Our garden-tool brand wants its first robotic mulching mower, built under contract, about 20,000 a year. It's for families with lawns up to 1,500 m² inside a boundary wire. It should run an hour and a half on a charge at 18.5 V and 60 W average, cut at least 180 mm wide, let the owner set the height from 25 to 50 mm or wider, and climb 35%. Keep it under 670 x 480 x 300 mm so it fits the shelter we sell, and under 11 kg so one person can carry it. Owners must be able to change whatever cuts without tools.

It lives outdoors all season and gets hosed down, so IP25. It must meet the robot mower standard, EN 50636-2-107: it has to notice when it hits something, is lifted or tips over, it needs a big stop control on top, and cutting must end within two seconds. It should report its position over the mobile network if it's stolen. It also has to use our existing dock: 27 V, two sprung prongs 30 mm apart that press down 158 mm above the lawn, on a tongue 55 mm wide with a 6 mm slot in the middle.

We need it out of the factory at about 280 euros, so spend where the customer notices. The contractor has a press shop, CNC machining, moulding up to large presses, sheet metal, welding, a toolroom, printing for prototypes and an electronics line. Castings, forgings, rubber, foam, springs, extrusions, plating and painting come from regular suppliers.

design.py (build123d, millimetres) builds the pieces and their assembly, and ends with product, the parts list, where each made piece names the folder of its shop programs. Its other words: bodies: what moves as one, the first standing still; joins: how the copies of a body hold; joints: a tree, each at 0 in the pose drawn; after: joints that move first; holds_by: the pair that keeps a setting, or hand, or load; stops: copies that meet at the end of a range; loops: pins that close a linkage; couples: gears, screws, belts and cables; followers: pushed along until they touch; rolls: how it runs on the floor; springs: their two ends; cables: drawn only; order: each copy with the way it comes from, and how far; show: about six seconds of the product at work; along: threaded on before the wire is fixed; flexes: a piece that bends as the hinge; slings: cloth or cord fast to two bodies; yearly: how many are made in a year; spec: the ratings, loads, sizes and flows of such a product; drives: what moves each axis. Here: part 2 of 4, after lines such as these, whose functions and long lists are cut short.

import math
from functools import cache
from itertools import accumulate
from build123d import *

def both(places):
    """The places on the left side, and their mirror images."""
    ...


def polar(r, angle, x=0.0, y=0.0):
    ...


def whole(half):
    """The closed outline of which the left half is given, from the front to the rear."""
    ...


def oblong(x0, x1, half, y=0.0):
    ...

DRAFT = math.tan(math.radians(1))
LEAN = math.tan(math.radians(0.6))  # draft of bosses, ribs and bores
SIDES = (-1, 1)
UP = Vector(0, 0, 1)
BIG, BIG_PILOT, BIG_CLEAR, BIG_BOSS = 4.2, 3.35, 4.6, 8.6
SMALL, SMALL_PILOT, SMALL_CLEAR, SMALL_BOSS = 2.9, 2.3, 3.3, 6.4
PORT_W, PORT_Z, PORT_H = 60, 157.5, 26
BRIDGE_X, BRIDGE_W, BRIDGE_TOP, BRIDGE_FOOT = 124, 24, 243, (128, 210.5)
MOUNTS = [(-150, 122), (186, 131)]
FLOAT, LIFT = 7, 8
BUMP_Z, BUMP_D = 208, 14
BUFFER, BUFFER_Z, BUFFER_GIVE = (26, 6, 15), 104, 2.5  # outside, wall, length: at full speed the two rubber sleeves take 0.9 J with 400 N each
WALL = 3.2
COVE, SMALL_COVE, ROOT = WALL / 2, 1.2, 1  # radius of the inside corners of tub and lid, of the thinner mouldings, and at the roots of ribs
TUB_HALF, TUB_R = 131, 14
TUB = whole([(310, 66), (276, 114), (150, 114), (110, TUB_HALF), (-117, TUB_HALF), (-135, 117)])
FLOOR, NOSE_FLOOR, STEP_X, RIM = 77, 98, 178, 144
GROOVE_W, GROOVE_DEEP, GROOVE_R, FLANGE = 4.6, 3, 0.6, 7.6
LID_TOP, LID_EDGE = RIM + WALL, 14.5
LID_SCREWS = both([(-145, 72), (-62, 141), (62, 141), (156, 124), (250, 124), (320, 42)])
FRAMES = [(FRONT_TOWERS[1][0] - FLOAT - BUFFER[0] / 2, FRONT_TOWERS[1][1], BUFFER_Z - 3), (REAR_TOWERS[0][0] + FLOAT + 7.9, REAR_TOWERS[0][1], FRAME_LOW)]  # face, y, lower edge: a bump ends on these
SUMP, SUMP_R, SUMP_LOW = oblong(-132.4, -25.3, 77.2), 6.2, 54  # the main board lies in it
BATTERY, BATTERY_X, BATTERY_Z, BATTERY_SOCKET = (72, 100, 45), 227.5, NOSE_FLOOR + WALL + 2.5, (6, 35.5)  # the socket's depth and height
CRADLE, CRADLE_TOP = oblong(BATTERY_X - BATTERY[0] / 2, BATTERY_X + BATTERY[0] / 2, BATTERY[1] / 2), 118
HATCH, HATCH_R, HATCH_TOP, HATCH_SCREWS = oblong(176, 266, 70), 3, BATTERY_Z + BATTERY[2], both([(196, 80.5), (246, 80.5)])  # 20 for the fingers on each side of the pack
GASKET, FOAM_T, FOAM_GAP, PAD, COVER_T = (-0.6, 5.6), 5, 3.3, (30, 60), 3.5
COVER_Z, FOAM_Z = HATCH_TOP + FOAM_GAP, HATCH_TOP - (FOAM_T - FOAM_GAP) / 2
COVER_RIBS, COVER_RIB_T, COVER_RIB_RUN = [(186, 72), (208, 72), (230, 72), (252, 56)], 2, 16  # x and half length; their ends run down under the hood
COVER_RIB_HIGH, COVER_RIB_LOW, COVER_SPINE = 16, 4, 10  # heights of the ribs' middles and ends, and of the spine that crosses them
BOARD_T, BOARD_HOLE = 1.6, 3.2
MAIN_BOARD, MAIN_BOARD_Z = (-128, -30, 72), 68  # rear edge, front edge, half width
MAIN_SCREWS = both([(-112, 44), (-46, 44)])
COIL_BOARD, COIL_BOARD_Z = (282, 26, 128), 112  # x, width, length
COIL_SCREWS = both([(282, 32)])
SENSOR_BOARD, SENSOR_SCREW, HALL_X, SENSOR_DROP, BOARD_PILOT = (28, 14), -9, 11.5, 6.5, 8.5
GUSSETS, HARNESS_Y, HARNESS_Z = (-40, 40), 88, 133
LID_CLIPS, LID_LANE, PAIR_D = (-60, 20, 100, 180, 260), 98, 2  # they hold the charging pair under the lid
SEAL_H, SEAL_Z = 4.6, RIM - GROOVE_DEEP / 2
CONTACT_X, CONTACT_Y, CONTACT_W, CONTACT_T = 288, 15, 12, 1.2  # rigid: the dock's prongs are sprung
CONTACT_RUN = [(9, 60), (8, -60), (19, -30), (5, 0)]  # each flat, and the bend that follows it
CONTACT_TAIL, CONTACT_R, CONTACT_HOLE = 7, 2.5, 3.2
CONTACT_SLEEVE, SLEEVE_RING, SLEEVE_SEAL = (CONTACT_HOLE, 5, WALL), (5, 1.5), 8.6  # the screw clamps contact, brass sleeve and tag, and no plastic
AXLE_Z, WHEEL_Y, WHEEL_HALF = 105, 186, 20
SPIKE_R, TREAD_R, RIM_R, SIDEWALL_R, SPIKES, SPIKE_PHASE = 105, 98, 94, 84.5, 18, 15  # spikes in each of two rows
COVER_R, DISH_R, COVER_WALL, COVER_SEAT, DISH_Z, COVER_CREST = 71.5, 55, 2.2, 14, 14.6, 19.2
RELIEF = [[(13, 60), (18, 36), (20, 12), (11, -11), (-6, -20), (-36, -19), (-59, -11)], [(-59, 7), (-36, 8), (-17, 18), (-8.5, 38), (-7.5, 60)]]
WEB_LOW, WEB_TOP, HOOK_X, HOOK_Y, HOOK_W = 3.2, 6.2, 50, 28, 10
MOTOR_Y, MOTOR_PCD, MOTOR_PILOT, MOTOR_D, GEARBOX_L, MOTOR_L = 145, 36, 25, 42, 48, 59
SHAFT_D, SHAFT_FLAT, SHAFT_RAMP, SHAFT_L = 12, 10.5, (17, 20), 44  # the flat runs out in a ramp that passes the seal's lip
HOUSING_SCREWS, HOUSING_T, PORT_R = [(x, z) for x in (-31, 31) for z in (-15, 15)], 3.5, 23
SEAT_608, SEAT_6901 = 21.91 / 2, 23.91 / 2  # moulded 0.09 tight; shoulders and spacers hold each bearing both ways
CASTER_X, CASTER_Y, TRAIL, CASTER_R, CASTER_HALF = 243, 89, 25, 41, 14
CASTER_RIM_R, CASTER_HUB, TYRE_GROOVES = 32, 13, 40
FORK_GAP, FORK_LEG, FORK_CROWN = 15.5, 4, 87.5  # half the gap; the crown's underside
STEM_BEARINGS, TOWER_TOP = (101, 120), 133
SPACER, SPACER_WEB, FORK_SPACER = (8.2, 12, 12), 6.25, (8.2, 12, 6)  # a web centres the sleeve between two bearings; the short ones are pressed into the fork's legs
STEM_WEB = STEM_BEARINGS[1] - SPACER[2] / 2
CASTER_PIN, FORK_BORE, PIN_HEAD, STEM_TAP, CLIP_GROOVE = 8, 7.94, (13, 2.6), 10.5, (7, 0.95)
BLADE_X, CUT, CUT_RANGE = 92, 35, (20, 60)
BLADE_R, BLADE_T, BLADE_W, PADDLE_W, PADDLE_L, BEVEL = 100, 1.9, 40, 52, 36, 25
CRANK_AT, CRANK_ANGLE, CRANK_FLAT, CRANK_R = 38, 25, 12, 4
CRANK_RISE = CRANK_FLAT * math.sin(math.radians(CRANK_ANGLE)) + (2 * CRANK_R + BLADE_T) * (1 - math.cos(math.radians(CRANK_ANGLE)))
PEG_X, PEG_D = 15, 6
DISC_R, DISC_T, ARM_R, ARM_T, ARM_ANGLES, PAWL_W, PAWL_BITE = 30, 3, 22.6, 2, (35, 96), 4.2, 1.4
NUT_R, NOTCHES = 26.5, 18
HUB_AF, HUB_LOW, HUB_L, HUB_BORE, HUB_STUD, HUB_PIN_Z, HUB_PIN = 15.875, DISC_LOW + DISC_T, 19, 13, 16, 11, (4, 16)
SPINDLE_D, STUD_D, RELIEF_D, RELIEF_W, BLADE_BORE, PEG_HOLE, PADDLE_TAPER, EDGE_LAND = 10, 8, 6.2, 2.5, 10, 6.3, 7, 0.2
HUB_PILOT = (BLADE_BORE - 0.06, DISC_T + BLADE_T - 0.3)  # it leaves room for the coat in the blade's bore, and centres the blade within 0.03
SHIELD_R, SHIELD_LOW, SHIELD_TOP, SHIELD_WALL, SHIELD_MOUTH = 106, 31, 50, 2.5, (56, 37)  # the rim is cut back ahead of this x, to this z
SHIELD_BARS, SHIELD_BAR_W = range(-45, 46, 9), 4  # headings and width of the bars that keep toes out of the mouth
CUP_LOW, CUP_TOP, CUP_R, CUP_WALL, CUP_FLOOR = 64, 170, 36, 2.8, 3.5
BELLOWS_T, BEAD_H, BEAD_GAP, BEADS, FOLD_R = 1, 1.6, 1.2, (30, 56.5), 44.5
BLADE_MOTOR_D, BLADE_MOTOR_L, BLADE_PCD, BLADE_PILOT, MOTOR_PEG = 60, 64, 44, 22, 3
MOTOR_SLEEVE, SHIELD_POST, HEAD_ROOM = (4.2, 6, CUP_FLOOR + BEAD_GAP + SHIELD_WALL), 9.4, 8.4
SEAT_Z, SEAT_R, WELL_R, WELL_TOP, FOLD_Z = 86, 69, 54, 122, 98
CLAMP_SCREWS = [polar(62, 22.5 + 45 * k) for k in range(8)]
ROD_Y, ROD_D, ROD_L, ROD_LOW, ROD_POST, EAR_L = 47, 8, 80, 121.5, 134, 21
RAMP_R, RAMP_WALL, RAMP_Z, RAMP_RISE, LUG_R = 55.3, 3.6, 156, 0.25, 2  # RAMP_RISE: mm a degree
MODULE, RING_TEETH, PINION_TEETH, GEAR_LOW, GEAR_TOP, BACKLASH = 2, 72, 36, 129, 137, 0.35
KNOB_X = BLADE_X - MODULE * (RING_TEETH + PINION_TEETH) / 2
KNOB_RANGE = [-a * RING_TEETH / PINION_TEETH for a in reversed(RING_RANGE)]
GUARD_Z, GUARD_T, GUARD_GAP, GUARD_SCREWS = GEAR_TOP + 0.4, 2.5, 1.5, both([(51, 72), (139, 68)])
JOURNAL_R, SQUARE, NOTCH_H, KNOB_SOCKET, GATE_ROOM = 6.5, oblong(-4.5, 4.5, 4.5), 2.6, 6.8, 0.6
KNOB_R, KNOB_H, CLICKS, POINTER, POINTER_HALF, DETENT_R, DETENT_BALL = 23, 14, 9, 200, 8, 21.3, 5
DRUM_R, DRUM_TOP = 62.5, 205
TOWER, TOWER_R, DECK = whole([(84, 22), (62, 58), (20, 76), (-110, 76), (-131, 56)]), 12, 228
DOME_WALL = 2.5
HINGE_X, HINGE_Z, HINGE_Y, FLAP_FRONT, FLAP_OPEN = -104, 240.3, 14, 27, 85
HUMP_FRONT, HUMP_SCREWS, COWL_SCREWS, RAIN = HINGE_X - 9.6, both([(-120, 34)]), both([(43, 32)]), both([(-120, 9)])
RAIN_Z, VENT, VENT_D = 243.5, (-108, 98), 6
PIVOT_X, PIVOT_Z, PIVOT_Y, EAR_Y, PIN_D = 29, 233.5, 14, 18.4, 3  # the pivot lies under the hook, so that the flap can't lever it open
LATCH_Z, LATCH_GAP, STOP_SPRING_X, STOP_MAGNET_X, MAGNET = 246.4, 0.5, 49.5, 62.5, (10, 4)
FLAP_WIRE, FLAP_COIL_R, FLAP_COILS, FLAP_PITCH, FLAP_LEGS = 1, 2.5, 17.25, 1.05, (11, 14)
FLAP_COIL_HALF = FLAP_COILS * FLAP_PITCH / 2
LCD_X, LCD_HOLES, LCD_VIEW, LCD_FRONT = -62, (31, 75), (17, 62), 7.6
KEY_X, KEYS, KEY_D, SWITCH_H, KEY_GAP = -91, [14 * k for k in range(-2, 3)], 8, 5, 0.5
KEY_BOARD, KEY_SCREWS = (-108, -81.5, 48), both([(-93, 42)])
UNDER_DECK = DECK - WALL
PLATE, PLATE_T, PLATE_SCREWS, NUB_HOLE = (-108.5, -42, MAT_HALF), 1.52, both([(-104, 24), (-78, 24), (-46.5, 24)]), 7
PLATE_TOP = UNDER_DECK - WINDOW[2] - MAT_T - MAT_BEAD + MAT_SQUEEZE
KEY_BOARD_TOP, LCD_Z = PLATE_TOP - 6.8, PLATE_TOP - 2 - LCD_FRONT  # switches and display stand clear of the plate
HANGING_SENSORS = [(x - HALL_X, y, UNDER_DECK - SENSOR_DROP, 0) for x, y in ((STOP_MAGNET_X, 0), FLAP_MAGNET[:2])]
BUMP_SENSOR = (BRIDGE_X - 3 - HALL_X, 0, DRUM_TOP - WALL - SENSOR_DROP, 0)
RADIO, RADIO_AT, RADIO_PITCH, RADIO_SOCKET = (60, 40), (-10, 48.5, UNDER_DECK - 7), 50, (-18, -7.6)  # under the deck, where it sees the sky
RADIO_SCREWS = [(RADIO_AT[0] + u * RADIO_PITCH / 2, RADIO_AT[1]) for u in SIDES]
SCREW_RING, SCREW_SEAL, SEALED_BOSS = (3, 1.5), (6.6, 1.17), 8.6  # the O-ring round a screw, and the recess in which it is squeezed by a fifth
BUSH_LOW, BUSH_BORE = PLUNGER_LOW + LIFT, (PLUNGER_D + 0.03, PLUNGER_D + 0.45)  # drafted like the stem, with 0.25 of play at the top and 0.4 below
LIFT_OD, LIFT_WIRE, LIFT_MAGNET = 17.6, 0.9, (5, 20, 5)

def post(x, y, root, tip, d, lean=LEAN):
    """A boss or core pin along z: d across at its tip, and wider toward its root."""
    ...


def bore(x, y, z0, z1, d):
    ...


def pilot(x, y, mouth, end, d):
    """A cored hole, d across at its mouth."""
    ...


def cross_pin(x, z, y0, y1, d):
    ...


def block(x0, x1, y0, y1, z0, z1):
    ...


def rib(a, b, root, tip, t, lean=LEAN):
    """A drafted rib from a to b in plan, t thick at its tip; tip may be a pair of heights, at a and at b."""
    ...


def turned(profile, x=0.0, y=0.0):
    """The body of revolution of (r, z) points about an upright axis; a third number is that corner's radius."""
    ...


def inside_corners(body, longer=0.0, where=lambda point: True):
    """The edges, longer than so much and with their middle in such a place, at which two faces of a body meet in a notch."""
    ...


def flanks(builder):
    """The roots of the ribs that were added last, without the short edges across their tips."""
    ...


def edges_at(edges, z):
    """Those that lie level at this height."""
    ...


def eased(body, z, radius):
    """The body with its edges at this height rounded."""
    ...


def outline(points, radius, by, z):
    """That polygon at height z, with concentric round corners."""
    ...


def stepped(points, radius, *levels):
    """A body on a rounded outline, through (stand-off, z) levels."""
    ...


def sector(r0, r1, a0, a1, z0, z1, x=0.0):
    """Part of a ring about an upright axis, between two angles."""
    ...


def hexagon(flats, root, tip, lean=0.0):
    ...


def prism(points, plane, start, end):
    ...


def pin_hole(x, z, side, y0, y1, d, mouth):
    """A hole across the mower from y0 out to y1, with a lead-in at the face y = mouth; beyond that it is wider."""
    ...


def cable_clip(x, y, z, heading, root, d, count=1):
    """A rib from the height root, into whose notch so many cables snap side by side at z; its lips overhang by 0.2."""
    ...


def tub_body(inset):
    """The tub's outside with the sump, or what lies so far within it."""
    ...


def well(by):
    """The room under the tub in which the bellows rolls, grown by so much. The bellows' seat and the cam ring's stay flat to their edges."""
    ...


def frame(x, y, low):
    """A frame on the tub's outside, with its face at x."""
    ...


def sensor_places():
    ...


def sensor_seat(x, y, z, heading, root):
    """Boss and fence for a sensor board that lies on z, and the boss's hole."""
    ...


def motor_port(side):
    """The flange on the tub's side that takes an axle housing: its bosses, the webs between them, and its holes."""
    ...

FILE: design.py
def make_tub():
    floor, nose_floor, sump_floor = (z + WALL - 1 for z in (FLOOR, NOSE_FLOOR, SUMP_LOW))
    low_bearing, high_bearing = STEM_BEARINGS
    outside, mid_wall = tub_body(0), tub_body(WALL / 2)
    flanged = outside + stepped(TUB, TUB_R, (FLANGE - 0.1, RIM - 6), (FLANGE, RIM))
    with BuildPart() as tub:
        add(outside)
        add([frame(*place) for place in both(FRAMES)])
        fillet(flanks(tub), SMALL_COVE)
        add(flanged.fillet(COVE, edges_at(inside_corners(flanged), RIM - 6)))
        add([post(x, y, RIM - 7, RIM + 1, LIFT_MAGNET[1] + 1) for x, y in both(MOUNTS)], mode=Mode.SUBTRACT)  # the flange lets the lift magnets pass
        add([post(x, y, RIM, RIM - 15, BIG_BOSS) for x, y in LID_SCREWS])
        add(tub_body(WALL), mode=Mode.SUBTRACT)
        groove = stepped(TUB, TUB_R, (GROOVE_W, RIM - GROOVE_DEEP), (GROOVE_W + 0.1, RIM + 1)) - stepped(TUB, TUB_R, (0.1, RIM - GROOVE_DEEP - 1), (0, RIM + 2))
        add(eased(groove, RIM - GROOVE_DEEP, GROOVE_R), mode=Mode.SUBTRACT)
        add(well(WALL))
        # Floor ribs, and gussets whose notches hold the harness
        gussets = both([(x, HARNESS_Y) for x in GUSSETS])
        add([rib(polar(SEAT_R + 2, a, BLADE_X), polar(reach, a, BLADE_X), floor, floor + 9, 2) for a, reach in ((62, 126.5), (90, 128), (-62, 126.5), (-90, 128))])
        fillet(flanks(tub), ROOT)
        add([rib((x, y - math.copysign(11, y)), (x, math.copysign(TUB_HALF - 2.4, y)), floor - 1, RIM - 4.5, 1.8) & mid_wall for x, y in gussets])
        fillet(tub.edges(Select.NEW), ROOT)
        add([rib((x - 5, y), (x + 5, y), RIM, HARNESS_Z - 2.2, 15) for x, y in gussets], mode=Mode.SUBTRACT)
        # On the well of the mowing unit: collar for the cam ring, posts for the guide rods, bosses for the clamp ring
        add(turned([(RAMP_R - 3, WELL_TOP - 1), (RAMP_R - 0.2, WELL_TOP - 1), (RAMP_R - 0.3, WELL_TOP + 5.5), (RAMP_R - 0.8, WELL_TOP + 6), (RAMP_R - 2.9, WELL_TOP + 6)], BLADE_X))
        add([post(BLADE_X, side * ROD_Y, WELL_TOP - 1, ROD_POST, 13.4) for side in SIDES])
        add([s for x, y in CLAMP_SCREWS for s in (post(BLADE_X + x, y, SEAT_Z + 1, SEAT_Z + 13, SMALL_BOSS), rib((BLADE_X + x * 0.9, y * 0.9), (BLADE_X + x, y), SEAT_Z + 1, SEAT_Z + 12, 2))])
        # The battery's cradle with the ribs that it stands on, and the boards' posts
        add(stepped(CRADLE, 1, (2.9, nose_floor), (2.7, CRADLE_TOP)) - stepped(CRADLE, 1, (0.4, nose_floor - 1), (0.6, CRADLE_TOP - 1), (1.8, CRADLE_TOP + 1)))
        fillet(tub.edges(Select.NEW), SMALL_COVE)
        add([rib((CRADLE[1][0] - 1.5, y), (CRADLE[0][0] + 1.5, y), nose_floor, BATTERY_Z, 2) for y in (-35, 0, 35)])
        add([*(post(x, y, sump_floor, MAIN_BOARD_Z, SMALL_BOSS) for x, y in MAIN_SCREWS), *(post(x, y, nose_floor, COIL_BOARD_Z, SMALL_BOSS) for x, y in COIL_SCREWS)])
        # Posts of the gear cover and the pinion, caster towers, sensor seats, motor flanges
        add([*(post(x, y, floor, GUARD_Z, BIG_BOSS) for x, y in GUARD_SCREWS), *(post(CASTER_X, side * CASTER_Y, nose_floor, TOWER_TOP, 27.6) for side in SIDES),
             turned([(0, floor), (8.5, floor), (8, GEAR_LOW), (5.35, GEAR_LOW), (5.22, GEAR_LOW + 11.3), (4.6, GEAR_LOW + 12), (0, GEAR_LOW + 12)], KNOB_X)])
        fillet(tub.edges(Select.NEW), COVE)
        add([rib(*(polar(r, side * a, CASTER_X, side * CASTER_Y) for r in (12.5, reach)), nose_floor, (TOWER_TOP - 10, tip), 2.2)
             for side in SIDES for a, reach, tip in ((90, 22.2, TOWER_TOP - 10), (10, 42.5, CRADLE_TOP), (180, 36, BATTERY_Z), (-90, 37.5, CRADLE_TOP - 2))])
        fillet(flanks(tub), ROOT)
        seats = [sensor_seat(*place, floor if place[0] < STEP_X else nose_floor) for place in sensor_places()]
        ports = [motor_port(side) for side in SIDES]
        add([s for bosses, _, _ in ports for s in bosses])
        fillet(tub.edges(Select.NEW), SMALL_COVE)
        add([*(s for solids, _ in seats for s in solids), *(s for _, webs, _ in ports for s in webs)])
        add([well(0), bore(BLADE_X, 0, WELL_TOP - 5, WELL_TOP + 1, 2 * CUP_R + 2.2),
             turned([(0, FLOOR - 1), (5.6, FLOOR - 1), (5, GEAR_LOW - 3), (2.4, GEAR_LOW - 3), (2.25, GEAR_LOW + 9), (0, GEAR_LOW + 9)], KNOB_X),
             *(turned([(0, ROD_LOW), (ROD_D / 2 - 0.03, ROD_LOW), (ROD_D / 2 - 0.03, ROD_POST - 0.5), (ROD_D / 2 + 0.6, ROD_POST + 0.1), (0, ROD_POST + 0.1)], BLADE_X, side * ROD_Y) for side in SIDES),
             *(turned([(0, NOSE_FLOOR - 1), (11.6, NOSE_FLOOR - 1), (SEAT_608, low_bearing), (SEAT_608, low_bearing + 7), (9.9, low_bearing + 7), (9.8, STEM_WEB - 1.5), (SPACER_WEB, STEM_WEB - 1.5), (SPACER_WEB, STEM_WEB + 0.5),
                       (SPACER_WEB + 1, STEM_WEB + 1.5), (9.8, STEM_WEB + 1.5), (9.9, high_bearing - 0.2), (SEAT_608, high_bearing - 0.2), (SEAT_608, high_bearing + 7), (11.5, TOWER_TOP + 1), (0, TOWER_TOP + 1)], CASTER_X, side * CASTER_Y) for side in SIDES),  # seats for 608 bearings
             *(pilot(x, y, RIM + 0.1, RIM - 16, BIG_PILOT) for x, y in LID_SCREWS),
             *(hole for x, y in GUARD_SCREWS for hole in (post(x, y, FLOOR - 1, GUARD_Z - 11, 4.4), pilot(x, y, GUARD_Z + 0.1, GUARD_Z - BOARD_PILOT, SMALL_PILOT))),
             *(pilot(BLADE_X + x, y, SEAT_Z - 0.1, SEAT_Z + 10.5, SMALL_PILOT) for x, y in CLAMP_SCREWS),
             *(pilot(x, y, MAIN_BOARD_Z + 0.1, sump_floor + 1, SMALL_PILOT) for x, y in MAIN_SCREWS), *(pilot(x, y, COIL_BOARD_Z + 0.1, nose_floor + 1, SMALL_PILOT) for x, y in COIL_SCREWS),
             *(hole for _, hole in seats), *(hole for _, _, holes in ports for hole in holes)], mode=Mode.SUBTRACT)
    return tub.part


def make_lid_seal():
    """A closed-cell cord, drawn free: the lid squeezes it by 35%."""
    low = SEAL_Z - SEAL_H / 2
    with BuildPart() as seal:
        add(stepped(TUB, TUB_R, (3.9, low), (4.1, SEAL_Z), (3.9, low + SEAL_H)))
        add(stepped(TUB, TUB_R, (0.8, low), (0.6, SEAL_Z), (0.8, low + SEAL_H)), mode=Mode.SUBTRACT)
    return seal.part


def tower(inset, low):
    """The lid's console tower and the drum over the cam ring, or what lies so far within them."""
    lean = DRAFT * (DECK - low)
    console = eased(stepped(TOWER, TOWER_R, (lean - 1.5 - inset, low), (-1.5 - inset, DECK - inset)), DECK - inset, COVE + (WALL - inset) / 4)
    r = DRUM_R + WALL - inset
    body = console + turned([(0, low), (r + LEAN * (RIM - low), low), (r - 0.65, DRUM_TOP - inset, COVE + WALL - inset), (0, DRUM_TOP - inset)], BLADE_X)
    return body if inset else body.fillet(WALL, inside_corners(body))


def lug(x, z, y, root, r=3.8, t=4):
    """A drafted lug with a round end about a cross axis at x, z; it grows from the height root."""
    way = math.copysign(1, z - root)

    def face(side):
        at = lambda dx, v: Vector(x + dx, y + side * (t / 2 + LEAN * way * (z - v)), v)
        flank = Wire.make_polygon([at(r, z), at(r + 1, root), at(-r - 1, root), at(-r, z)], close=False)
        return Wire([*flank.edges(), Edge.make_three_point_arc(at(-r, z), at(0, z + way * r), at(r, z))])
    return Solid.make_loft([face(-1), face(1)], ruled=True)


def flap_stop():
    """Where the flap's rear edge lands when it is open: x, z."""
    a, (dx, dz) = math.radians(FLAP_OPEN), (-7, dome_row(HINGE_X - 7)[1] - HINGE_Z - DOME_WALL / 2)
    return HINGE_X + dx * math.cos(a) - dz * math.sin(a), HINGE_Z + dx * math.sin(a) + dz * math.cos(a) - 0.45


def sealed_holes():
    """Where a screw passes through the deck in an O-ring."""
    return HUMP_SCREWS + COWL_SCREWS + RAIN


def lug_holes(side, y1=30):
    return [pin_hole(x, z, side, y - 4, y1, PIN_D + 0.25, y + 2) for x, y, z in ((HINGE_X, HINGE_Y, HINGE_Z), (PIVOT_X, PIVOT_Y, PIVOT_Z))]


def make_lid():
    under, drum_under = UNDER_DECK + 1, DRUM_TOP - WALL + 1
    detent = polar(DETENT_R, 90, KNOB_X)
    lcd_posts = [(LCD_X + u * LCD_HOLES[0] / 2, v * LCD_HOLES[1] / 2) for u in SIDES for v in SIDES]
    with BuildPart() as lid:
        add(stepped(TUB, TUB_R + 3, (LID_EDGE, RIM), (LID_EDGE - 0.1, LID_TOP)))
        add([stepped(oblong(x - 20, x + 20, 20, y * 0.94), 12, (0, RIM), (-0.1, LID_TOP)) for x, y in both(MOUNTS)])
        add(stepped(TUB, TUB_R, (-WALL - 1.4, RIM - 4), (-WALL - 0.4, RIM + 1)) - stepped(TUB, TUB_R, (-WALL - 2.9, RIM - 5), (-WALL - 3, RIM + 2)))  # pilot lip
        add(tower(0, RIM + 1))
        fillet(edges_at(inside_corners(lid.part), LID_TOP), COVE)
        # Stiffening ribs
        add([rib((x, side * 73), (x, side * 132), RIM + 1, (LID_TOP + 22, LID_TOP + 2), 2) for x in (-85, -40, 5) for side in SIDES])
        fillet(lid.edges(Select.NEW), ROOT)
        add([rib(polar(DRUM_R + 1, side * 80, BLADE_X), polar(124, side * 80, BLADE_X), RIM + 1, (LID_TOP + 22, LID_TOP + 2), 2)
             + rib((BLADE_X + 16, side * 92), (CONTACT_X - 8, side * 92), RIM + 1, (LID_TOP + 17, LID_TOP + 2), 2) for side in SIDES])
        fillet(lid.edges(Select.NEW), ROOT)
        add(tower(WALL, RIM - 1), mode=Mode.SUBTRACT)
        add([cable_clip(x, LID_LANE, RIM - PAIR_D / 2 - 0.2, 0, RIM + 1, PAIR_D, 2) for x in LID_CLIPS])
        # The battery's hatch; its blind bosses set the squeeze of the gasket
        add([stepped(HATCH, HATCH_R, (GASKET[1] + 0.4, RIM + 1), (GASKET[1] + 0.3, HATCH_TOP)), *(post(x, y, RIM + 1, z, BIG_BOSS) for x, y in HATCH_SCREWS for z in (COVER_Z, COVER_Z - 15.5))])
        add([stepped(HATCH, HATCH_R, (0, RIM - 1), (0.1, HATCH_TOP + 1)), *(pilot(x, y, COVER_Z + 0.1, COVER_Z - 13.3, BIG_PILOT) for x, y in HATCH_SCREWS)], mode=Mode.SUBTRACT)
        # Bushes of the hood mounts, the fence that ends the hood's sideways float, the dock's guide fin, ribs that line up and back the contacts
        add([post(x, y, RIM + 1, BUSH_LOW, 13.6) for x, y in both(MOUNTS)])
        fillet(lid.edges(Select.NEW), ROOT)
        fence = oblong(BRIDGE_X - FLOAT - BUFFER_GIVE - BUMP_D / 2 - 1, BRIDGE_X + FLOAT + BUMP_D / 2 + 1, FLOAT + BUMP_D / 2)
        add(stepped(fence, 2, (2.8, DRUM_TOP - 1), (2.6, BUMP_Z + LIFT + 3)) - stepped(fence, 2, (0, DRUM_TOP - 2), (0.18, BUMP_Z + LIFT + 4)))
        fillet(lid.edges(Select.NEW), ROOT)
        add(rib((CONTACT_X - 8, 0), (CONTACT_X + 36, 0), RIM + 1, (PORT_Z, PORT_Z + 8), 3.6))
        fillet(lid.edges(Select.NEW).sort_by(SortBy.LENGTH)[-2:], ROOT)
        add([rib((CONTACT_X - CONTACT_TAIL, y), (CONTACT_X + CONTACT_TAIL, y), RIM + 1, LID_TOP + 2, 1.8) for y in (u * CONTACT_Y + v * (CONTACT_W / 2 + 1.2) for u in SIDES for v in SIDES)])
        add([rib((CONTACT_X + 21, side * CONTACT_Y), (CONTACT_X + 35, side * CONTACT_Y), RIM + 1, PORT_Z - 0.5, 2.2) for side in SIDES])
        # On the deck: lugs for flap and stop button, the flap's stop, seats for the springs, the cradle of the flap spring's coil, the knob's stop
        add([*(lug(HINGE_X, HINGE_Z, side * HINGE_Y, DECK - 1) for side in SIDES), *(lug(PIVOT_X, PIVOT_Z, side * PIVOT_Y, DECK - 1) for side in SIDES)])
        x, z = flap_stop()
        add([rib((x, 3 - HINGE_Y), (x, HINGE_Y - 3), DECK - 1, z, 2.6), rib((x, -FLAP_COIL_HALF), (HINGE_X - FLAP_COIL_R - FLAP_WIRE / 2 - 0.04, -FLAP_COIL_HALF), DECK - 1, z - 1, 3),
             post(STOP_SPRING_X, 0, DECK - 1, DECK + 3, 7.6) - post(STOP_SPRING_X, 0, DECK + 4, DECK - 2, 4.4)])
        add([rib((HINGE_X - 4.2, y), (HINGE_X + 4.2, y), DECK - 1, HINGE_Z - 0.5, 1.6) - cross_pin(HINGE_X, HINGE_Z, -9, 9, 2 * FLAP_COIL_R + FLAP_WIRE + 0.3) for y in (-5, 5)])
        add(sector(KNOB_R + 0.8, KNOB_R + 4, POINTER + KNOB_RANGE[1] + POINTER_HALF, POINTER + KNOB_RANGE[0] - POINTER_HALF + 360, DECK - 1, DECK + 3, KNOB_X))
        # Under it: knob bearing, detent pocket, posts for display, key board, sensors and radio, blind bosses for the clamp plate, sockets of the guide rods
        seats = [sensor_seat(*place, place[2] + SENSOR_DROP + 1) for place in (*HANGING_SENSORS, BUMP_SENSOR)]
        add([post(x, y, root, tip, SMALL_BOSS) for x, y in PLATE_SCREWS for root, tip in ((under, PLATE_TOP), (DECK - 1, DECK + 3.3))])
        add([post(KNOB_X, 0, under, DECK - 9, 2 * JOURNAL_R + 7), post(*detent, under, DECK - 17, 9.4), *(post(x, y, under, LCD_Z, 4.6) for x, y in lcd_posts),
             *(post(x, y, under, KEY_BOARD_TOP, SMALL_BOSS) for x, y in KEY_SCREWS), *(post(x, y, under, RADIO_AT[2], SMALL_BOSS) for x, y in RADIO_SCREWS),
             *(post(BLADE_X, side * ROD_Y, drum_under, CUP_TOP + CUT_RANGE[1] - CUT, 13) for side in SIDES)])
        fillet(lid.edges(Select.NEW), ROOT)
        add([s for solids, _ in seats for s in solids])
        add([*(bore(x, y, RIM - 1, LID_TOP + 1, BIG_CLEAR) for x, y in LID_SCREWS), bore(*VENT, RIM - 1, LID_TOP + 1, VENT_D),
             *(bore(CONTACT_X, side * CONTACT_Y, z, LID_TOP + 0.1, d) for side in SIDES for z, d in ((RIM - 1, CONTACT_SLEEVE[1] - 0.05), (LID_TOP - SCREW_SEAL[1], SLEEVE_SEAL))),
             *(turned([(0, BUSH_LOW - 0.1), (BUSH_BORE[0] / 2, BUSH_LOW - 0.1), (BUSH_BORE[1] / 2, LID_TOP - 0.5), (5.2, LID_TOP + 0.5), (0, LID_TOP + 0.5)], x, y) for x, y in both(MOUNTS)),
             *(post(BLADE_X, side * ROD_Y, DRUM_TOP - 12, DRUM_TOP - WALL, ROD_D + 0.2, 0.04) for side in SIDES),
             turned([(0, DECK - 10), *((JOURNAL_R + by, DECK + z) for by, z in ((1.2, -10), (0.2, -8.3), (0.2, -2.6), (1.6, -2.6), (1.6, 1))), (0, DECK + 1)], KNOB_X),  # takes an O-ring 13 x 2
             post(*detent, DECK + 1, DECK - 14.5, DETENT_BALL), stepped(oblong(LCD_X - LCD_VIEW[0] / 2, LCD_X + LCD_VIEW[0] / 2, LCD_VIEW[1] / 2), 2, (0, UNDER_DECK - 1), (0.1, DECK + 1)),
             *(bore(KEY_X, y, UNDER_DECK - 1, DECK + 1, KEY_D + 0.8) for y in KEYS), *(bore(x, y, UNDER_DECK - 1, DECK + 1, SMALL_CLEAR) for x, y in HUMP_SCREWS + COWL_SCREWS),
             *(bore(x, y, UNDER_DECK - 1, DECK + 1, CONTACT_HOLE) for x, y in RAIN), *(bore(x, y, DECK - SCREW_SEAL[1], DECK + 0.1, SCREW_SEAL[0]) for x, y in sealed_holes()),
             *(hole for side in SIDES for hole in lug_holes(side)), *(pilot(x, y, PLATE_TOP - 0.1, PLATE_TOP + BOARD_PILOT, SMALL_PILOT) for x, y in PLATE_SCREWS),
             *(pilot(x, y, LCD_Z - 0.1, UNDER_DECK, 1.75) for x, y in lcd_posts), *(pilot(x, y, KEY_BOARD_TOP - 0.1, UNDER_DECK, SMALL_PILOT) for x, y in KEY_SCREWS),
             *(pilot(x, y, RADIO_AT[2] - 0.1, RADIO_AT[2] + BOARD_PILOT, SMALL_PILOT) for x, y in RADIO_SCREWS), *(hole for _, hole in seats),
             *(rib(polar(KNOB_R + 5, a, KNOB_X), polar(KNOB_R + 9, a, KNOB_X), DECK + 1, DECK - 0.5, 1) for a in range(POINTER - 200, POINTER + 121, 360 // CLICKS) if a % 360)], mode=Mode.SUBTRACT)  # the height scale
    return lid.part


def cover_rib(x, half):
    """A rib across the battery cover, deepest in its middle."""
    root, top_z = COVER_Z + 1, COVER_Z + COVER_T
    side = [(half + 1, root), (half + 1, top_z + COVER_RIB_LOW), (half - COVER_RIB_RUN, top_z + COVER_RIB_HIGH)]
    profile = Face(Wire.make_polygon([(x - COVER_RIB_T, y, z) for y, z in [*side, *((-y, z) for y, z in reversed(side))]]))
    return rib((x, -half), (x, half), root, top_z + COVER_RIB_HIGH, COVER_RIB_T) & Solid.extrude(profile, (2 * COVER_RIB_T, 0, 0))


def make_battery_cover():
    with BuildPart() as cover:
        add(stepped(oblong(HATCH[1][0] - 7, HATCH[0][0] + 7, HATCH[0][1] + 16), 8, (0, COVER_Z), (-0.1, COVER_Z + COVER_T)))
        add([cover_rib(x, half) for x, half in COVER_RIBS])
        add(rib((HATCH[1][0] - 5, 0), (HATCH[0][0] + 5, 0), COVER_Z + 1, COVER_Z + COVER_T + COVER_SPINE, COVER_RIB_T))
        add(stepped(HATCH, HATCH_R, (-0.1, COVER_Z + 1), (-0.4, HATCH_TOP - 1.2)) - stepped(HATCH, HATCH_R, (-2.1, COVER_Z + 2), (-2, HATCH_TOP - 2)))  # pilot lip, which also holds the gasket
        fence = oblong(BATTERY_X - PAD[0] / 2, BATTERY_X + PAD[0] / 2, PAD[1] / 2)
        add(stepped(fence, HATCH_R, (1.8, COVER_Z + 1), (1.7, COVER_Z - 2)) - stepped(fence, HATCH_R, (-0.3, COVER_Z + 2), (-0.2, COVER_Z - 3)))  # grips the pad
        add([bore(x, y, COVER_Z - 1, COVER_Z + 5, BIG_CLEAR) for x, y in HATCH_SCREWS], mode=Mode.SUBTRACT)
    return cover.part


def make_battery_gasket():
    """Drawn free: it is stretched over the cover's lip, and the cover squeezes it by a third."""
    with BuildPart() as gasket:
        with BuildSketch():
            add(Face(outline(HATCH, HATCH_R, GASKET[1], 0), [outline(HATCH, HATCH_R, GASKET[0], 0)]))
        extrude(amount=FOAM_T, dir=(0, 0, 1))
    return gasket.part


def make_battery_pad():
    """Drawn free: squeezed by a third, it presses the pack onto its ribs with 45 N."""
    with BuildPart() as pad:
        with BuildSketch():
            RectangleRounded(*PAD, HATCH_R)
        extrude(amount=FOAM_T)
    return pad.part


def strip_section(start, run, radius, t):
    """Side view of a strip that starts level with its underside at start; run: each flat's length and the bend after it."""
    at, angle, faces = Vector(*start), 0.0, []
    for length, bend in run:
        way, up = Vector(*polar(1, angle)), Vector(*polar(1, angle + 90))
        faces.append(Face(Wire.make_polygon([at, at + way * length, at + way * length + up * t, at + up * t])))
        at += way * length
        if bend:
            centre = at + up * (radius + t if bend > 0 else -radius)
            pivot = Axis(centre, (0, 0, math.copysign(1, bend)))
            faces.append(Face.revolve(Edge.make_line(at, at + up * t), abs(bend), pivot))
            at, angle = centre + (at - centre).rotate(Axis.Z, bend), angle + bend
    return faces


def make_charging_contact():
    """Origin under the screw."""
    with BuildPart() as contact:
        for face in strip_section((-CONTACT_TAIL, 0), [(CONTACT_RUN[0][0] + CONTACT_TAIL, CONTACT_RUN[0][1]), *CONTACT_RUN[1:]], CONTACT_R, CONTACT_T):
            add(Solid.extrude(Plane.XZ.offset(-CONTACT_W / 2) * face, (0, -CONTACT_W, 0)))
        add(bore(0, 0, -1, 2, CONTACT_HOLE), mode=Mode.SUBTRACT)
    return contact.part


def board(points, holes):
    with BuildPart() as bare:
        with BuildSketch():
            Polygon(*points, align=None)
            with Locations(*holes):
                Circle(BOARD_HOLE / 2, mode=Mode.SUBTRACT)
        extrude(amount=BOARD_T)
    return bare.part


def cut_corners(points, by=2):
    """A board's outline with its corners broken."""
    ring = zip([points[-1], *points], points, [*points[1:], points[0]])
    return [tuple(Vector(*p) + (Vector(*q) - Vector(*p)).normalized() * by)[:2] for a, p, b in ring for q in (a, b)]


MAIN_OUTLINE = cut_corners(oblong(*MAIN_BOARD))
COIL_OUTLINE = cut_corners(oblong(COIL_BOARD[0] - COIL_BOARD[1] / 2, COIL_BOARD[0] + COIL_BOARD[1] / 2, COIL_BOARD[2] / 2))
KEY_OUTLINE = cut_corners(oblong(*KEY_BOARD))
SENSOR_OUTLINE = cut_corners(whole([(SENSOR_BOARD[0] / 2, 3), (SENSOR_BOARD[0] / 2 - 6, SENSOR_BOARD[1] / 2), (-SENSOR_BOARD[0] / 2, SENSOR_BOARD[1] / 2)]), 1)


def make_main_board():
    return board(MAIN_OUTLINE, MAIN_SCREWS)


def make_coil_board():
    return board(COIL_OUTLINE, COIL_SCREWS)


def make_key_board():
    return board(KEY_OUTLINE, KEY_SCREWS)


def make_sensor_board():
    return board(SENSOR_OUTLINE, [(SENSOR_SCREW, 0)])


def make_bump_board():
    return board(SENSOR_OUTLINE, [(SENSOR_SCREW, 0)])


# ---- Drive wheels: z is the axle, pointing outward
def gearmotor_screws():
    return [polar(MOTOR_PCD / 2, 45 + 90 * k) for k in range(4)]


def make_axle_housing():
    """Origin on the face that meets gearmotor and tub. Seats for a 6901 bearing and a 12 x 22 x 7 lip seal, grooves for an O-ring 47 x 2 and, round the screws, four of 3 x 1.5."""
    with BuildPart() as housing:
        with BuildSketch():
            Circle(PORT_R + 6.5)
            RectangleRounded(2 * HOUSING_SCREWS[-1][0] + 12, 2 * HOUSING_SCREWS[-1][1] + 12, 6)
        extrude(amount=HOUSING_T, taper=1.5)
        add(turned([(0, 1), (14.9, 1), (14.3, 18.2), (0, 18.2)]))
        add(turned([(MOTOR_D / 2 + 0.2, 1), (MOTOR_D / 2 + 0.4, -3), (PORT_R - 0.5, -3), (PORT_R - 0.15, -2.2), (PORT_R - 0.15, 1)]))  # pilot
        add([rib(polar(13.5, a), polar(27, a), 1, (16, HOUSING_T + 1), 2.2) for a in range(0, 360, 90)])
        add([turned([(0, -1), (MOTOR_PILOT / 2 + 0.12, -1), (MOTOR_PILOT / 2 + 0.04, 2.2), (SEAT_6901, 2.7), (SEAT_6901, 8.5), (10.5, 8.5), (10.3, 10.5), (11, 10.5), (11, 17.5), (11.4, 18.3), (0, 18.3)]),
             turned([(PORT_R + 0.4, -0.1), (PORT_R + 3, -0.1), (PORT_R + 3, 1.5), (PORT_R + 0.4, 1.5)]),
             *(bore(x, y, -1, 5, BIG_CLEAR) for x, y in HOUSING_SCREWS), *(bore(x, y, -1, deep, d) for x, y in gearmotor_screws() for d, deep in ((3.2, 5), SCREW_SEAL))], mode=Mode.SUBTRACT)
    return housing.part


def hooks():
    return [(u, v * HOOK_Y) for u in SIDES for v in SIDES]

def over_web():
    """All that lies outward of the middle of the rim's web."""
    middle = (WEB_LOW + WEB_TOP) / 2
    return turned([(0, middle), (COVER_R - 2.3, middle), (COVER_R - 0.6, COVER_SEAT - 1.5), (SIDEWALL_R - 2, 16.8), (SIDEWALL_R - 1, 18), (0, 18)])


def make_wheel_rim():
    hub_low, shaft_end = MOTOR_Y + SHAFT_RAMP[1] + 0.5 - WHEEL_Y, MOTOR_Y + SHAFT_L - WHEEL_Y
    with BuildPart() as rim:
        add(turned([(0, hub_low), (9, hub_low), (9.3, WEB_LOW, COVE), (COVER_R - 1, WEB_LOW, COVE + WALL), (COVER_R + 1, COVER_SEAT - 3, COVE), (SIDEWALL_R - 2, 15, WALL), (RIM_R - 3.6, 13.8, COVE), (RIM_R - 3.1, -WHEEL_HALF),
                    (RIM_R - 0.5, -WHEEL_HALF), (RIM_R, 17), (SIDEWALL_R, 17), (SIDEWALL_R - 0.1, 18.6), (SIDEWALL_R - 2, 18.6), (COVER_R + 0.5, COVER_SEAT), (COVER_R - 2.2, COVER_SEAT), (COVER_R - 3.6, WEB_TOP, COVE), (0, WEB_TOP)]))
        add([rib(polar(8, a), polar(RIM_R - 2.6, a), 16, (-17, -12), 1.8) - over_web() for a in range(0, 360, 45)])
        fillet(flanks(rim), ROOT)
        with BuildSketch(Plane.XY.offset(hub_low)):  # the gearmotor's shaft and its flat; the screw draws the web onto the shaft's end
            Circle(SHAFT_D / 2 + 0.05)
            with Locations((SHAFT_FLAT - SHAFT_D / 2 + 5.05, 0)):
                Rectangle(10, 20, mode=Mode.SUBTRACT)
        extrude(amount=shaft_end - hub_low, mode=Mode.SUBTRACT)
        add(bore(0, 0, 0, WEB_TOP + 1, 5.3), mode=Mode.SUBTRACT)
        add([block(u * (HOOK_X - 4), u * (HOOK_X + 0.1), y - HOOK_W / 2 - 0.3, y + HOOK_W / 2 + 0.3, WEB_LOW - 0.1, WEB_TOP + 1) for u, y in hooks()], mode=Mode.SUBTRACT)
    return rim.part


def make_tread():
    def spike(way):
        """Those of the outer row run on over the shoulder, onto the sidewall."""
        root, foot, end = (RIM_R + 0.6, 3.5, WHEEL_HALF + 0.5) if way > 0 else (TREAD_R - 1.5, 3.2, 1.2 - WHEEL_HALF)
        rim = lambda z, less: Wire.make_polygon([(root + less / 2, less - foot, z), (SPIKE_R - less / 2, less - 1.3, z), (SPIKE_R - less / 2, 1.3 - less, z), (root + less / 2, foot - less, z)])
        return Solid.make_loft([rim(0, 0), rim(end, 0.4)], ruled=True)
    with BuildPart() as tread:
        with BuildSketch(Plane.XZ):
            Polygon((RIM_R - 0.5, -WHEEL_HALF), (TREAD_R - 1.2, -WHEEL_HALF), (TREAD_R - 0.4, 1 - WHEEL_HALF), (TREAD_R, 0), (TREAD_R - 0.4, 19), (TREAD_R - 2, 19), (TREAD_R - 2.6, WHEEL_HALF),
                    (SIDEWALL_R + 1, WHEEL_HALF), (SIDEWALL_R, 18.6), (SIDEWALL_R, 17), (RIM_R, 17), align=None)
        revolve(axis=Axis.Z)
        add([spike(way).rotate(Axis.Z, SPIKE_PHASE + 360 / SPIKES * (k + (way < 0) / 2)) for way in SIDES for k in range(SPIKES)])
    return tread.part


def relief(inset, low, high):
    """The raised swirl in the hub cover's dish, or the hollow so far within it; its flanks lean by 45 degrees."""
    def rim(z):
        by = inset * math.sqrt(2) + z - DISH_Z - 1
        flanks = [[p + (curve[min(k + 1, len(curve) - 1)] - curve[max(k - 1, 0)]).normalized().cross(UP) * by for k, p in enumerate(curve)] for curve in ([Vector(*p, z) for p in row] for row in RELIEF)]
        return Wire([e for curve, after in zip(flanks, flanks[::-1]) for e in (Edge.make_spline(curve, parameters=list(range(len(curve)))), Edge.make_line(curve[-1], after[0]))])
    swirl = Solid.make_loft([rim(low), rim(high)], ruled=True)
    return swirl & bore(0, 0, low - 1, high + 1, 2 * DISH_R - inset) if inset else swirl


def make_hub_cover():
    dish, crest = DISH_Z, COVER_CREST
    with BuildPart() as cover:
        with BuildSketch(Plane.XZ):
            Polygon((0, dish), (DISH_R, dish), (COVER_R - 2.4, crest), (COVER_R - 0.9, crest), (COVER_R - 0.1, crest - 0.9), (COVER_R, COVER_SEAT), (COVER_R - 1.9, COVER_SEAT), (COVER_R - 2, crest - COVER_WALL),
                    (COVER_R - 2.8, crest - COVER_WALL), (DISH_R + 0.4, dish - COVER_WALL), (0, dish - COVER_WALL), align=None)
        revolve(axis=Axis.Z)
        add(relief(0, dish - 0.1, dish + COVER_WALL))
        add(relief(COVER_WALL, dish - COVER_WALL - 0.5, dish), mode=Mode.SUBTRACT)
        hook = [(0, dish + 0.2), (0, WEB_LOW), (0.7, WEB_LOW - 0.5), (0.7, WEB_LOW - 0.9), (-0.3, WEB_LOW - 3), (-1.2, WEB_LOW - 3), (-1.4, dish - 0.6)]  # the barb's sloping back takes up the play, and lets a screwdriver prise it off
        add([prism([(u * (HOOK_X + dx), z - 0.5 * (z > dish - 1)) for dx, z in hook], Plane.XZ, -y - HOOK_W / 2, -y + HOOK_W / 2) for u, y in hooks()])
    return cover.part


# ---- Casters
def fork_slot():
    """The room between the fork's legs."""
    gap = lambda z: FORK_GAP + LEAN * (CASTER_R - z)
    return prism([(-gap(0), 0), (gap(0), 0), (gap(FORK_CROWN - 2), FORK_CROWN - 2), (FORK_GAP - 2.4, FORK_CROWN), (2.4 - FORK_GAP, FORK_CROWN), (-gap(FORK_CROWN - 2), FORK_CROWN - 2)], Plane.YZ, -60, 40)


def make_caster_fork():
    """Origin on the lawn under the swivel."""
    crown, neck = FORK_CROWN + FORK_LEG, STEM_BEARINGS[0]
    with BuildPart() as fork:
        with BuildSketch(Plane.XZ) as side:
            with BuildLine():
                Polyline(polar(10, 165, -TRAIL, CASTER_R), (-20, crown), (13, crown), (13, crown - 12), polar(10, -40, -TRAIL, CASTER_R))
                ThreePointArc(polar(10, -40, -TRAIL, CASTER_R), polar(10, -120, -TRAIL, CASTER_R), polar(10, 165, -TRAIL, CASTER_R))
            make_face()
            fillet(side.vertices().filter_by(lambda v: v.Y > crown - 15), 3)
        extrude(amount=FORK_GAP + FORK_LEG - 0.3, both=True, taper=1)
        add([prism([(side * (FORK_GAP - 2), crown + 1), (side * (FORK_GAP + 5), crown - 6), (side * (FORK_GAP + 5), crown + 1)], Plane.YZ, -40, 20) for side in SIDES], mode=Mode.SUBTRACT)
        add(turned([(0, crown - 1), (7.5, crown - 1), (7.5, neck - 1.5), (6, neck - 1), (6, neck), (0, neck)]))
        add([fork_slot(), turned([(0, FORK_CROWN - 1), (FORK_BORE / 2 + 1, FORK_CROWN - 1), (FORK_BORE / 2, FORK_CROWN + 1), (FORK_BORE / 2, neck + 1), (0, neck + 1)]),
             *(pin_hole(-TRAIL, CASTER_R, side, 0, 30, FORK_SPACER[1] - 0.06, FORK_GAP + FORK_LEG - 0.3) for side in SIDES)], mode=Mode.SUBTRACT)
    return fork.part


STEM_L, AXLE_L, AXLE_GROOVE = STEM_BEARINGS[1] + 6.8 - FORK_CROWN, 2 * (FORK_GAP + FORK_LEG) + 2.5, 2 * (FORK_GAP + FORK_LEG) - 0.5


def headed_pin(d, length, head_d, head_h):
    """Profile of a cold-headed pin: its head lies below z = 0."""
    return [(0, -head_h), (head_d / 2 - 0.5, -head_h), (head_d / 2, 0.5 - head_h), (head_d / 2, 0), (d / 2, 0), (d / 2, length - 1.2), (d / 2 - 0.7, length), (0, length)]


def make_caster_stem():
    with BuildPart() as stem:
        add(turned(headed_pin(CASTER_PIN, STEM_L, *PIN_HEAD)))
        add(turned([(0, STEM_L - STEM_TAP - 3.5), (1.65, STEM_L - STEM_TAP - 2.5), (1.65, STEM_L - STEM_TAP), (2, STEM_L - STEM_TAP), (2, STEM_L), (0, STEM_L)]), mode=Mode.SUBTRACT)  # tapped M4
    return stem.part


def make_caster_axle():
    d, width = CLIP_GROOVE
    with BuildPart() as axle:
        add(turned(headed_pin(CASTER_PIN, AXLE_L, *PIN_HEAD)))
        add(turned([(d / 2, AXLE_GROOVE), (d, AXLE_GROOVE), (d, AXLE_GROOVE + width), (d / 2, AXLE_GROOVE + width)]), mode=Mode.SUBTRACT)  # for a DIN 6799 7 clip
    return axle.part


def make_caster_wheel():
    """Seats for two 608 bearings."""
    half = [(SPACER_WEB, 0), (SPACER_WEB, 0.5), (SPACER_WEB + 1, 1.5), (9.8, 1.5), (9.9, CASTER_HUB - 7.1), (SEAT_608, CASTER_HUB - 7.1), (SEAT_608, CASTER_HUB - 0.5), (11.4, CASTER_HUB), (13.4, CASTER_HUB), (13.6, 2.4), (14.6, 1.5), (CASTER_RIM_R - 4.4, 1.5), (CASTER_RIM_R - 3.4, 2.5),
            (CASTER_RIM_R - 3.1, CASTER_HALF - 1), (CASTER_RIM_R - 0.4, CASTER_HALF - 1), (CASTER_RIM_R, 0)]
    with BuildPart() as wheel:
        with BuildSketch(Plane.XZ):
            Polygon(*half, *((r, -z) for r, z in half[-2:0:-1]), align=None)
        revolve(axis=Axis.Z)
    return wheel.part


def make_caster_tyre():
    side = CASTER_HALF - 1
    with BuildPart() as tyre:
        with BuildSketch(Plane.XZ):
            with BuildLine():
                Polyline((CASTER_R - 5, -side), (CASTER_RIM_R - 0.4, -side), (CASTER_RIM_R, 0), (CASTER_RIM_R - 0.4, side), (CASTER_R - 5, side))
                Spline((CASTER_R - 5, side), (CASTER_R - 1.5, side - 3.5), (CASTER_R, 0), (CASTER_R - 1.5, 3.5 - side), (CASTER_R - 5, -side), tangents=((1, -0.2), (-1, -0.2)))
            make_face()
        revolve(axis=Axis.Z)
        add([bore(*polar(CASTER_R + 0.6, 360 / TYRE_GROOVES * (k + 0.5)), -side, side, 2.4) for k in range(TYRE_GROOVES)], mode=Mode.SUBTRACT)
    return tyre.part


def make_dust_cap():
    """Origin on the tower's top, which it grips and seals."""
    with BuildPart() as cap:
        add(turned([(0, 0), (13.3, 0), (13.4, -5), (14.1, -6), (15.8, -6), (15.6, 1), (14.6, 2), (0, 2)]))
    return cap.part


# ---- Mowing unit: the origin lies on the lawn under the blade's axis
def make_blade():
    """Cranked, and ground on all four edges because it runs both ways. Origin under its middle."""
    corner = math.sqrt(BLADE_R ** 2 - (PADDLE_W / 2) ** 2)
    with BuildPart() as blade:
        for face in strip_section((0, 0), [(CRANK_AT, -CRANK_ANGLE), (CRANK_FLAT, CRANK_ANGLE), (BLADE_R, 0)], CRANK_R, BLADE_T):
            add(Solid.extrude(Plane.XZ.offset(-PADDLE_W) * face, (0, -2 * PADDLE_W, 0)))
        mirror(about=Plane.YZ)
        with BuildSketch(Plane.XY.offset(-10)):
            with BuildLine():
                for way in SIDES:
                    half = [(way * x, way * y) for x, y in ((-corner, PADDLE_W / 2), (PADDLE_L - BLADE_R, PADDLE_W / 2), (PADDLE_L - BLADE_R + PADDLE_TAPER, BLADE_W / 2))]
                    Polyline(*half, *((-x, y) for x, y in reversed(half)))
                    ThreePointArc((way * corner, PADDLE_W / 2), (way * BLADE_R, 0), (way * corner, -PADDLE_W / 2))
            make_face()
            Circle(BLADE_BORE / 2, mode=Mode.SUBTRACT)
            with Locations((-PEG_X, 0), (PEG_X, 0)):
                Circle(PEG_HOLE / 2, mode=Mode.SUBTRACT)
        extrude(amount=20, dir=(0, 0, 1), mode=Mode.INTERSECT)
        run = (BLADE_T + 0.5 - EDGE_LAND) / math.tan(math.radians(BEVEL))
        add([prism([(side * PADDLE_W / 2, EDGE_LAND - CRANK_RISE), (side * PADDLE_W / 2, BLADE_T + 0.5 - CRANK_RISE), (side * (PADDLE_W / 2 - run), BLADE_T + 0.5 - CRANK_RISE)], Plane.YZ, -BLADE_R, BLADE_R) for side in SIDES], mode=Mode.SUBTRACT)
    return blade.part


def make_blade_hub():
    """From hexagon bar: bored for the motor's shaft and cross-pinned to it, with a pilot for the blade and an M8 stud. Origin on the shoulder."""
    r, stud, tip, (pilot_d, pilot_l) = SPINDLE_D / 2, STUD_D / 2, HUB_L - HUB_BORE - 1, HUB_PILOT
    with BuildPart() as hub:
        add(hexagon(HUB_AF, 0, HUB_L))
        add(turned([(0, 0), (pilot_d / 2, 0), (pilot_d / 2, 0.3 - pilot_l), (pilot_d / 2 - 0.3, -pilot_l), (RELIEF_D / 2, -pilot_l), (RELIEF_D / 2, -pilot_l - RELIEF_W), (stud, -pilot_l - RELIEF_W),
                    (stud, 1 - HUB_STUD), (stud - 1, -HUB_STUD), (0, -HUB_STUD)]))
        add([turned([(0, tip - 2.95), (r - 0.1, tip), (r - 0.1, tip + 0.6), (r, tip + 0.6), (r, HUB_L - 0.5), (r + 0.5, HUB_L), (0, HUB_L)]),
             Solid.make_cylinder(HUB_PIN[0] / 2, 20, Plane((-10, 0, HUB_PIN_Z), z_dir=(1, 0, 0)))], mode=Mode.SUBTRACT)
    return hub.part


def make_driver_disc():
    """Origin on the face that meets the blade. Pegs drive the blade. Two sprung arms carry pawls that ratchet over the clamp nut and then lock it,
    whichever way the blade turns; pressing their pads up by 1.6, with 9 N each, frees it."""
    root, tip = ARM_ANGLES
    pawl_r = (ARM_R + NUT_R) / 2
    with BuildPart() as disc:
        add(turned([(0, 0), (DISC_R, 0), (DISC_R - 0.05, DISC_T), (18.7, DISC_T), (18.5, 14.4), (17.1, 14.4), (16.9, DISC_T), (0, DISC_T)]))  # the ring runs round the shield's collar as a labyrinth
        add(hexagon(HUB_AF + 5.4, 1, DISC_T + HUB_PIN_Z + 2, LEAN))  # it also shuts the hub's pin in
        add([post(side * PEG_X, 0, 1, 0.2 - BLADE_T, PEG_D - 0.1) for side in SIDES])
        add([rib(polar(9.5, a), polar(17.7, a), 1, 8.5, 1.8) for a in (60, 120, 240, 300)])
        for turn in (0, 180):
            add([sector(ARM_R - 1.8, ARM_R, turn + root, turn + tip + 5, -1, 4), sector(ARM_R - 1, DISC_R + 1, turn + tip, turn + tip + 5, -1, 4),
                 sector(ARM_R - 1, DISC_R + 1, turn + root, turn + tip + 1, ARM_T, 4)], mode=Mode.SUBTRACT)
            add([s.rotate(Axis.Z, turn) for s in (rib((-PAWL_W / 2, pawl_r), (PAWL_W / 2, pawl_r), 1, (-BLADE_T - PAWL_BITE, 0.3 - BLADE_T), 3.4), rib((-2, 28.4), (6, 27.9), 1, -7, 2.2))])
        add([hexagon(HUB_AF + 0.15, 17, DISC_T, LEAN), bore(0, 0, -1, 4, BLADE_BORE + 0.2), *(post(side * PEG_X, 0, 4, 0.5, 3) for side in SIDES)], mode=Mode.SUBTRACT)
    return disc.part


def make_clamp_nut():
    """Origin on the face that meets the blade. Moulded round an ISO 4032 M8 nut, with wings for the fingers and notches for the pawls."""
    half = PAWL_W / 2 + 0.3
    with BuildPart() as nut:
        add(turned([(4.2, 0), (NUT_R, 0), (NUT_R - 0.1, -3), (4.2, -3)]))
        add(hexagon(18.4, -1, -11.4, LEAN))
        add([rib(polar(8, a), polar(ARM_R - 2, a), -1, (-10, -9), 3) for a in (0, 120, 240)])
        fillet(inside_corners(nut.part).filter_by_position(Axis.Z, -8, -2), 1)
        add([hexagon(13, -9.8, -3), bore(0, 0, 1, -4, 8.4), bore(0, 0, -9, -12, 10), *(block(-half, half, ARM_R - 0.2, NUT_R + 1, -4, 1).rotate(Axis.Z, 360 / NOTCHES * k) for k in range(NOTCHES))], mode=Mode.SUBTRACT)
    return nut.part


def shield_line(inset):
    """One face of the shield: r, z and the corner's radius."""
    turret, bend = CUP_LOW - BEAD_GAP, 2 * SHIELD_WALL - inset
    return [(0, turret - inset), (CUP_R - 1 - inset, turret - inset, SMALL_COVE + (SHIELD_WALL - inset) * 0.7), (CUP_R - inset, SHIELD_TOP - inset, SMALL_COVE + inset),
            (SHIELD_R - 9 - inset * 0.4, SHIELD_TOP - inset, bend), (SHIELD_R - 0.8 - inset, SHIELD_TOP - 7 - inset * 0.4, bend),
            (SHIELD_R - 0.03 - inset, SHIELD_LOW + 2.5), (SHIELD_R - inset, SHIELD_LOW)]


def shield_mouth(more=0.0):
    """What is cut from the rim to let grass in; the bars between the cuts reach as low as the rest of the rim."""
    x, z = SHIELD_MOUTH
    bars = [rib(polar(SHIELD_R - 8, a), polar(SHIELD_R + 4, a), z + more + 1, SHIELD_LOW - 3, SHIELD_BAR_W) for a in SHIELD_BARS]
    return prism([(x - 8 - more, SHIELD_LOW - 2), (x + 12 - more, z + more), (SHIELD_R + 40, z + more), (SHIELD_R + 40, SHIELD_LOW - 2)], Plane.XZ, -150, 150) - bars


def blade_screws():
    return [polar(BLADE_PCD / 2, 45 + 90 * k) for k in range(4)]


def cup_screws():
    """These two hold the motor in its cup before the unit is fitted."""
    return [(0, side * BLADE_PCD / 2) for side in SIDES]


def make_blade_shield():
    with BuildPart() as shield:
        add(turned([*shield_line(0), *reversed(shield_line(SHIELD_WALL))]))
        add([post(x, y, CUP_LOW - 2, CUP_LOW, SHIELD_POST) for x, y in blade_screws()])  # they set the squeeze of the bellows
        add(turned([(13.8, CUP_LOW - 2), (15.8, CUP_LOW - 2), (15.6, SHIELD_TOP + 3), (14, SHIELD_TOP + 3)]))  # collar of the labyrinth
        fillet(edges_at(inside_corners(shield.part), shield_line(SHIELD_WALL)[0][1]), SMALL_COVE / 2)
        add([rib(polar(CUP_R - 1.5, a), polar(SHIELD_R - 12, a), SHIELD_TOP - 1, (SHIELD_TOP + 2.4, SHIELD_TOP + 0.4), 1.6) for a in range(15, 360, 30)])
        add([shield_mouth(), bore(0, 0, SHIELD_TOP, CUP_LOW, 21), *(bore(x, y, SHIELD_TOP, CUP_LOW + 1, d) for places, d in ((blade_screws(), MOTOR_SLEEVE[1] + 0.3), (cup_screws(), HEAD_ROOM)) for x, y in places)], mode=Mode.SUBTRACT)
    return shield.part


def cup_radius(z):
    return CUP_R + LEAN * (z - CUP_LOW)


def make_motor_cup():
    lug_z = RAMP_Z + LUG_R * math.hypot(1, math.degrees(RAMP_RISE) / RAMP_R) + 0.02
    with BuildPart() as cup:
        add(post(0, 0, CUP_TOP, CUP_LOW, 2 * CUP_R))
        for side in SIDES:  # an ear on each guide rod, with a lug that rides on the cam ring
            add([post(0, side * ROD_Y, CUP_TOP, CUP_TOP - EAR_L, 13.4), rib((0, side * (CUP_R - 1)), (0, side * ROD_Y), CUP_TOP, CUP_TOP - EAR_L + 1, 3.6)])
            add(lug(0, lug_z, side * (RAMP_R + 0.2), CUP_TOP, LUG_R, 8).intersect(rib((0, side * 50), (0, side * 62), CUP_TOP, lug_z - 5, 2 * LUG_R - 0.08)))
        add([turned([(0, CUP_LOW - 1), (BLADE_PILOT / 2 + 0.05, CUP_LOW - 1), (BLADE_PILOT / 2 + 0.05, CUP_LOW + CUP_FLOOR - 0.5), (BLADE_PILOT / 2 + 0.55, CUP_LOW + CUP_FLOOR), (CUP_R - CUP_WALL, CUP_LOW + CUP_FLOOR),
                     (cup_radius(CUP_TOP) - CUP_WALL, CUP_TOP + 0.1), (0, CUP_TOP + 0.1)]),
             *(bore(x, y, CUP_LOW - 1, CUP_LOW + 5, d) for places, d in ((blade_screws(), MOTOR_SLEEVE[1] - 0.08), (cup_screws(), 4.4)) for x, y in places),
             turned([(r, CUP_LOW + CUP_FLOOR + z) for r, z in ((25.8, -1.5), (28.6, -1.5), (28.6, 0.1), (25.8, 0.1))]),  # takes an O-ring 52 x 2
             *(turned([(0, CUP_TOP - EAR_L - 0.1), (ROD_D / 2 + 0.8, CUP_TOP - EAR_L - 0.1), (ROD_D / 2 + 0.26, CUP_TOP - EAR_L + 0.8), (ROD_D / 2 + 0.12, CUP_TOP - 6), (ROD_D / 2 + 0.12, CUP_TOP + 0.1), (0, CUP_TOP + 0.1)], 0, side * ROD_Y) for side in SIDES)], mode=Mode.SUBTRACT)
        add(turned([(r, CUP_LOW + CUP_FLOOR + z) for r, z in ((0, -1), (MOTOR_PEG / 2 - 0.1, -1), (MOTOR_PEG / 2 - 0.15, 2), (MOTOR_PEG / 2 - 0.6, 2.6), (0, 2.6))], -BLADE_PCD / 2))  # it clocks the motor
    return cup.part


def bellows_line(inset):
    """One face of the bellows, from the cup's flange over the fold to the clamp ring."""
    inner, outer = CUP_R + 0.9 + inset, FOLD_R - inset
    return [(13, CUP_LOW - inset), (inner - 0.5, CUP_LOW - inset), (inner + 0.3, FOLD_Z)], ((inner + outer) / 2, FOLD_Z + (outer - inner) / 2 - 0.3), [(outer - 0.3, FOLD_Z), (outer, SEAT_Z - inset), (SEAT_R - COVE, SEAT_Z - inset)]
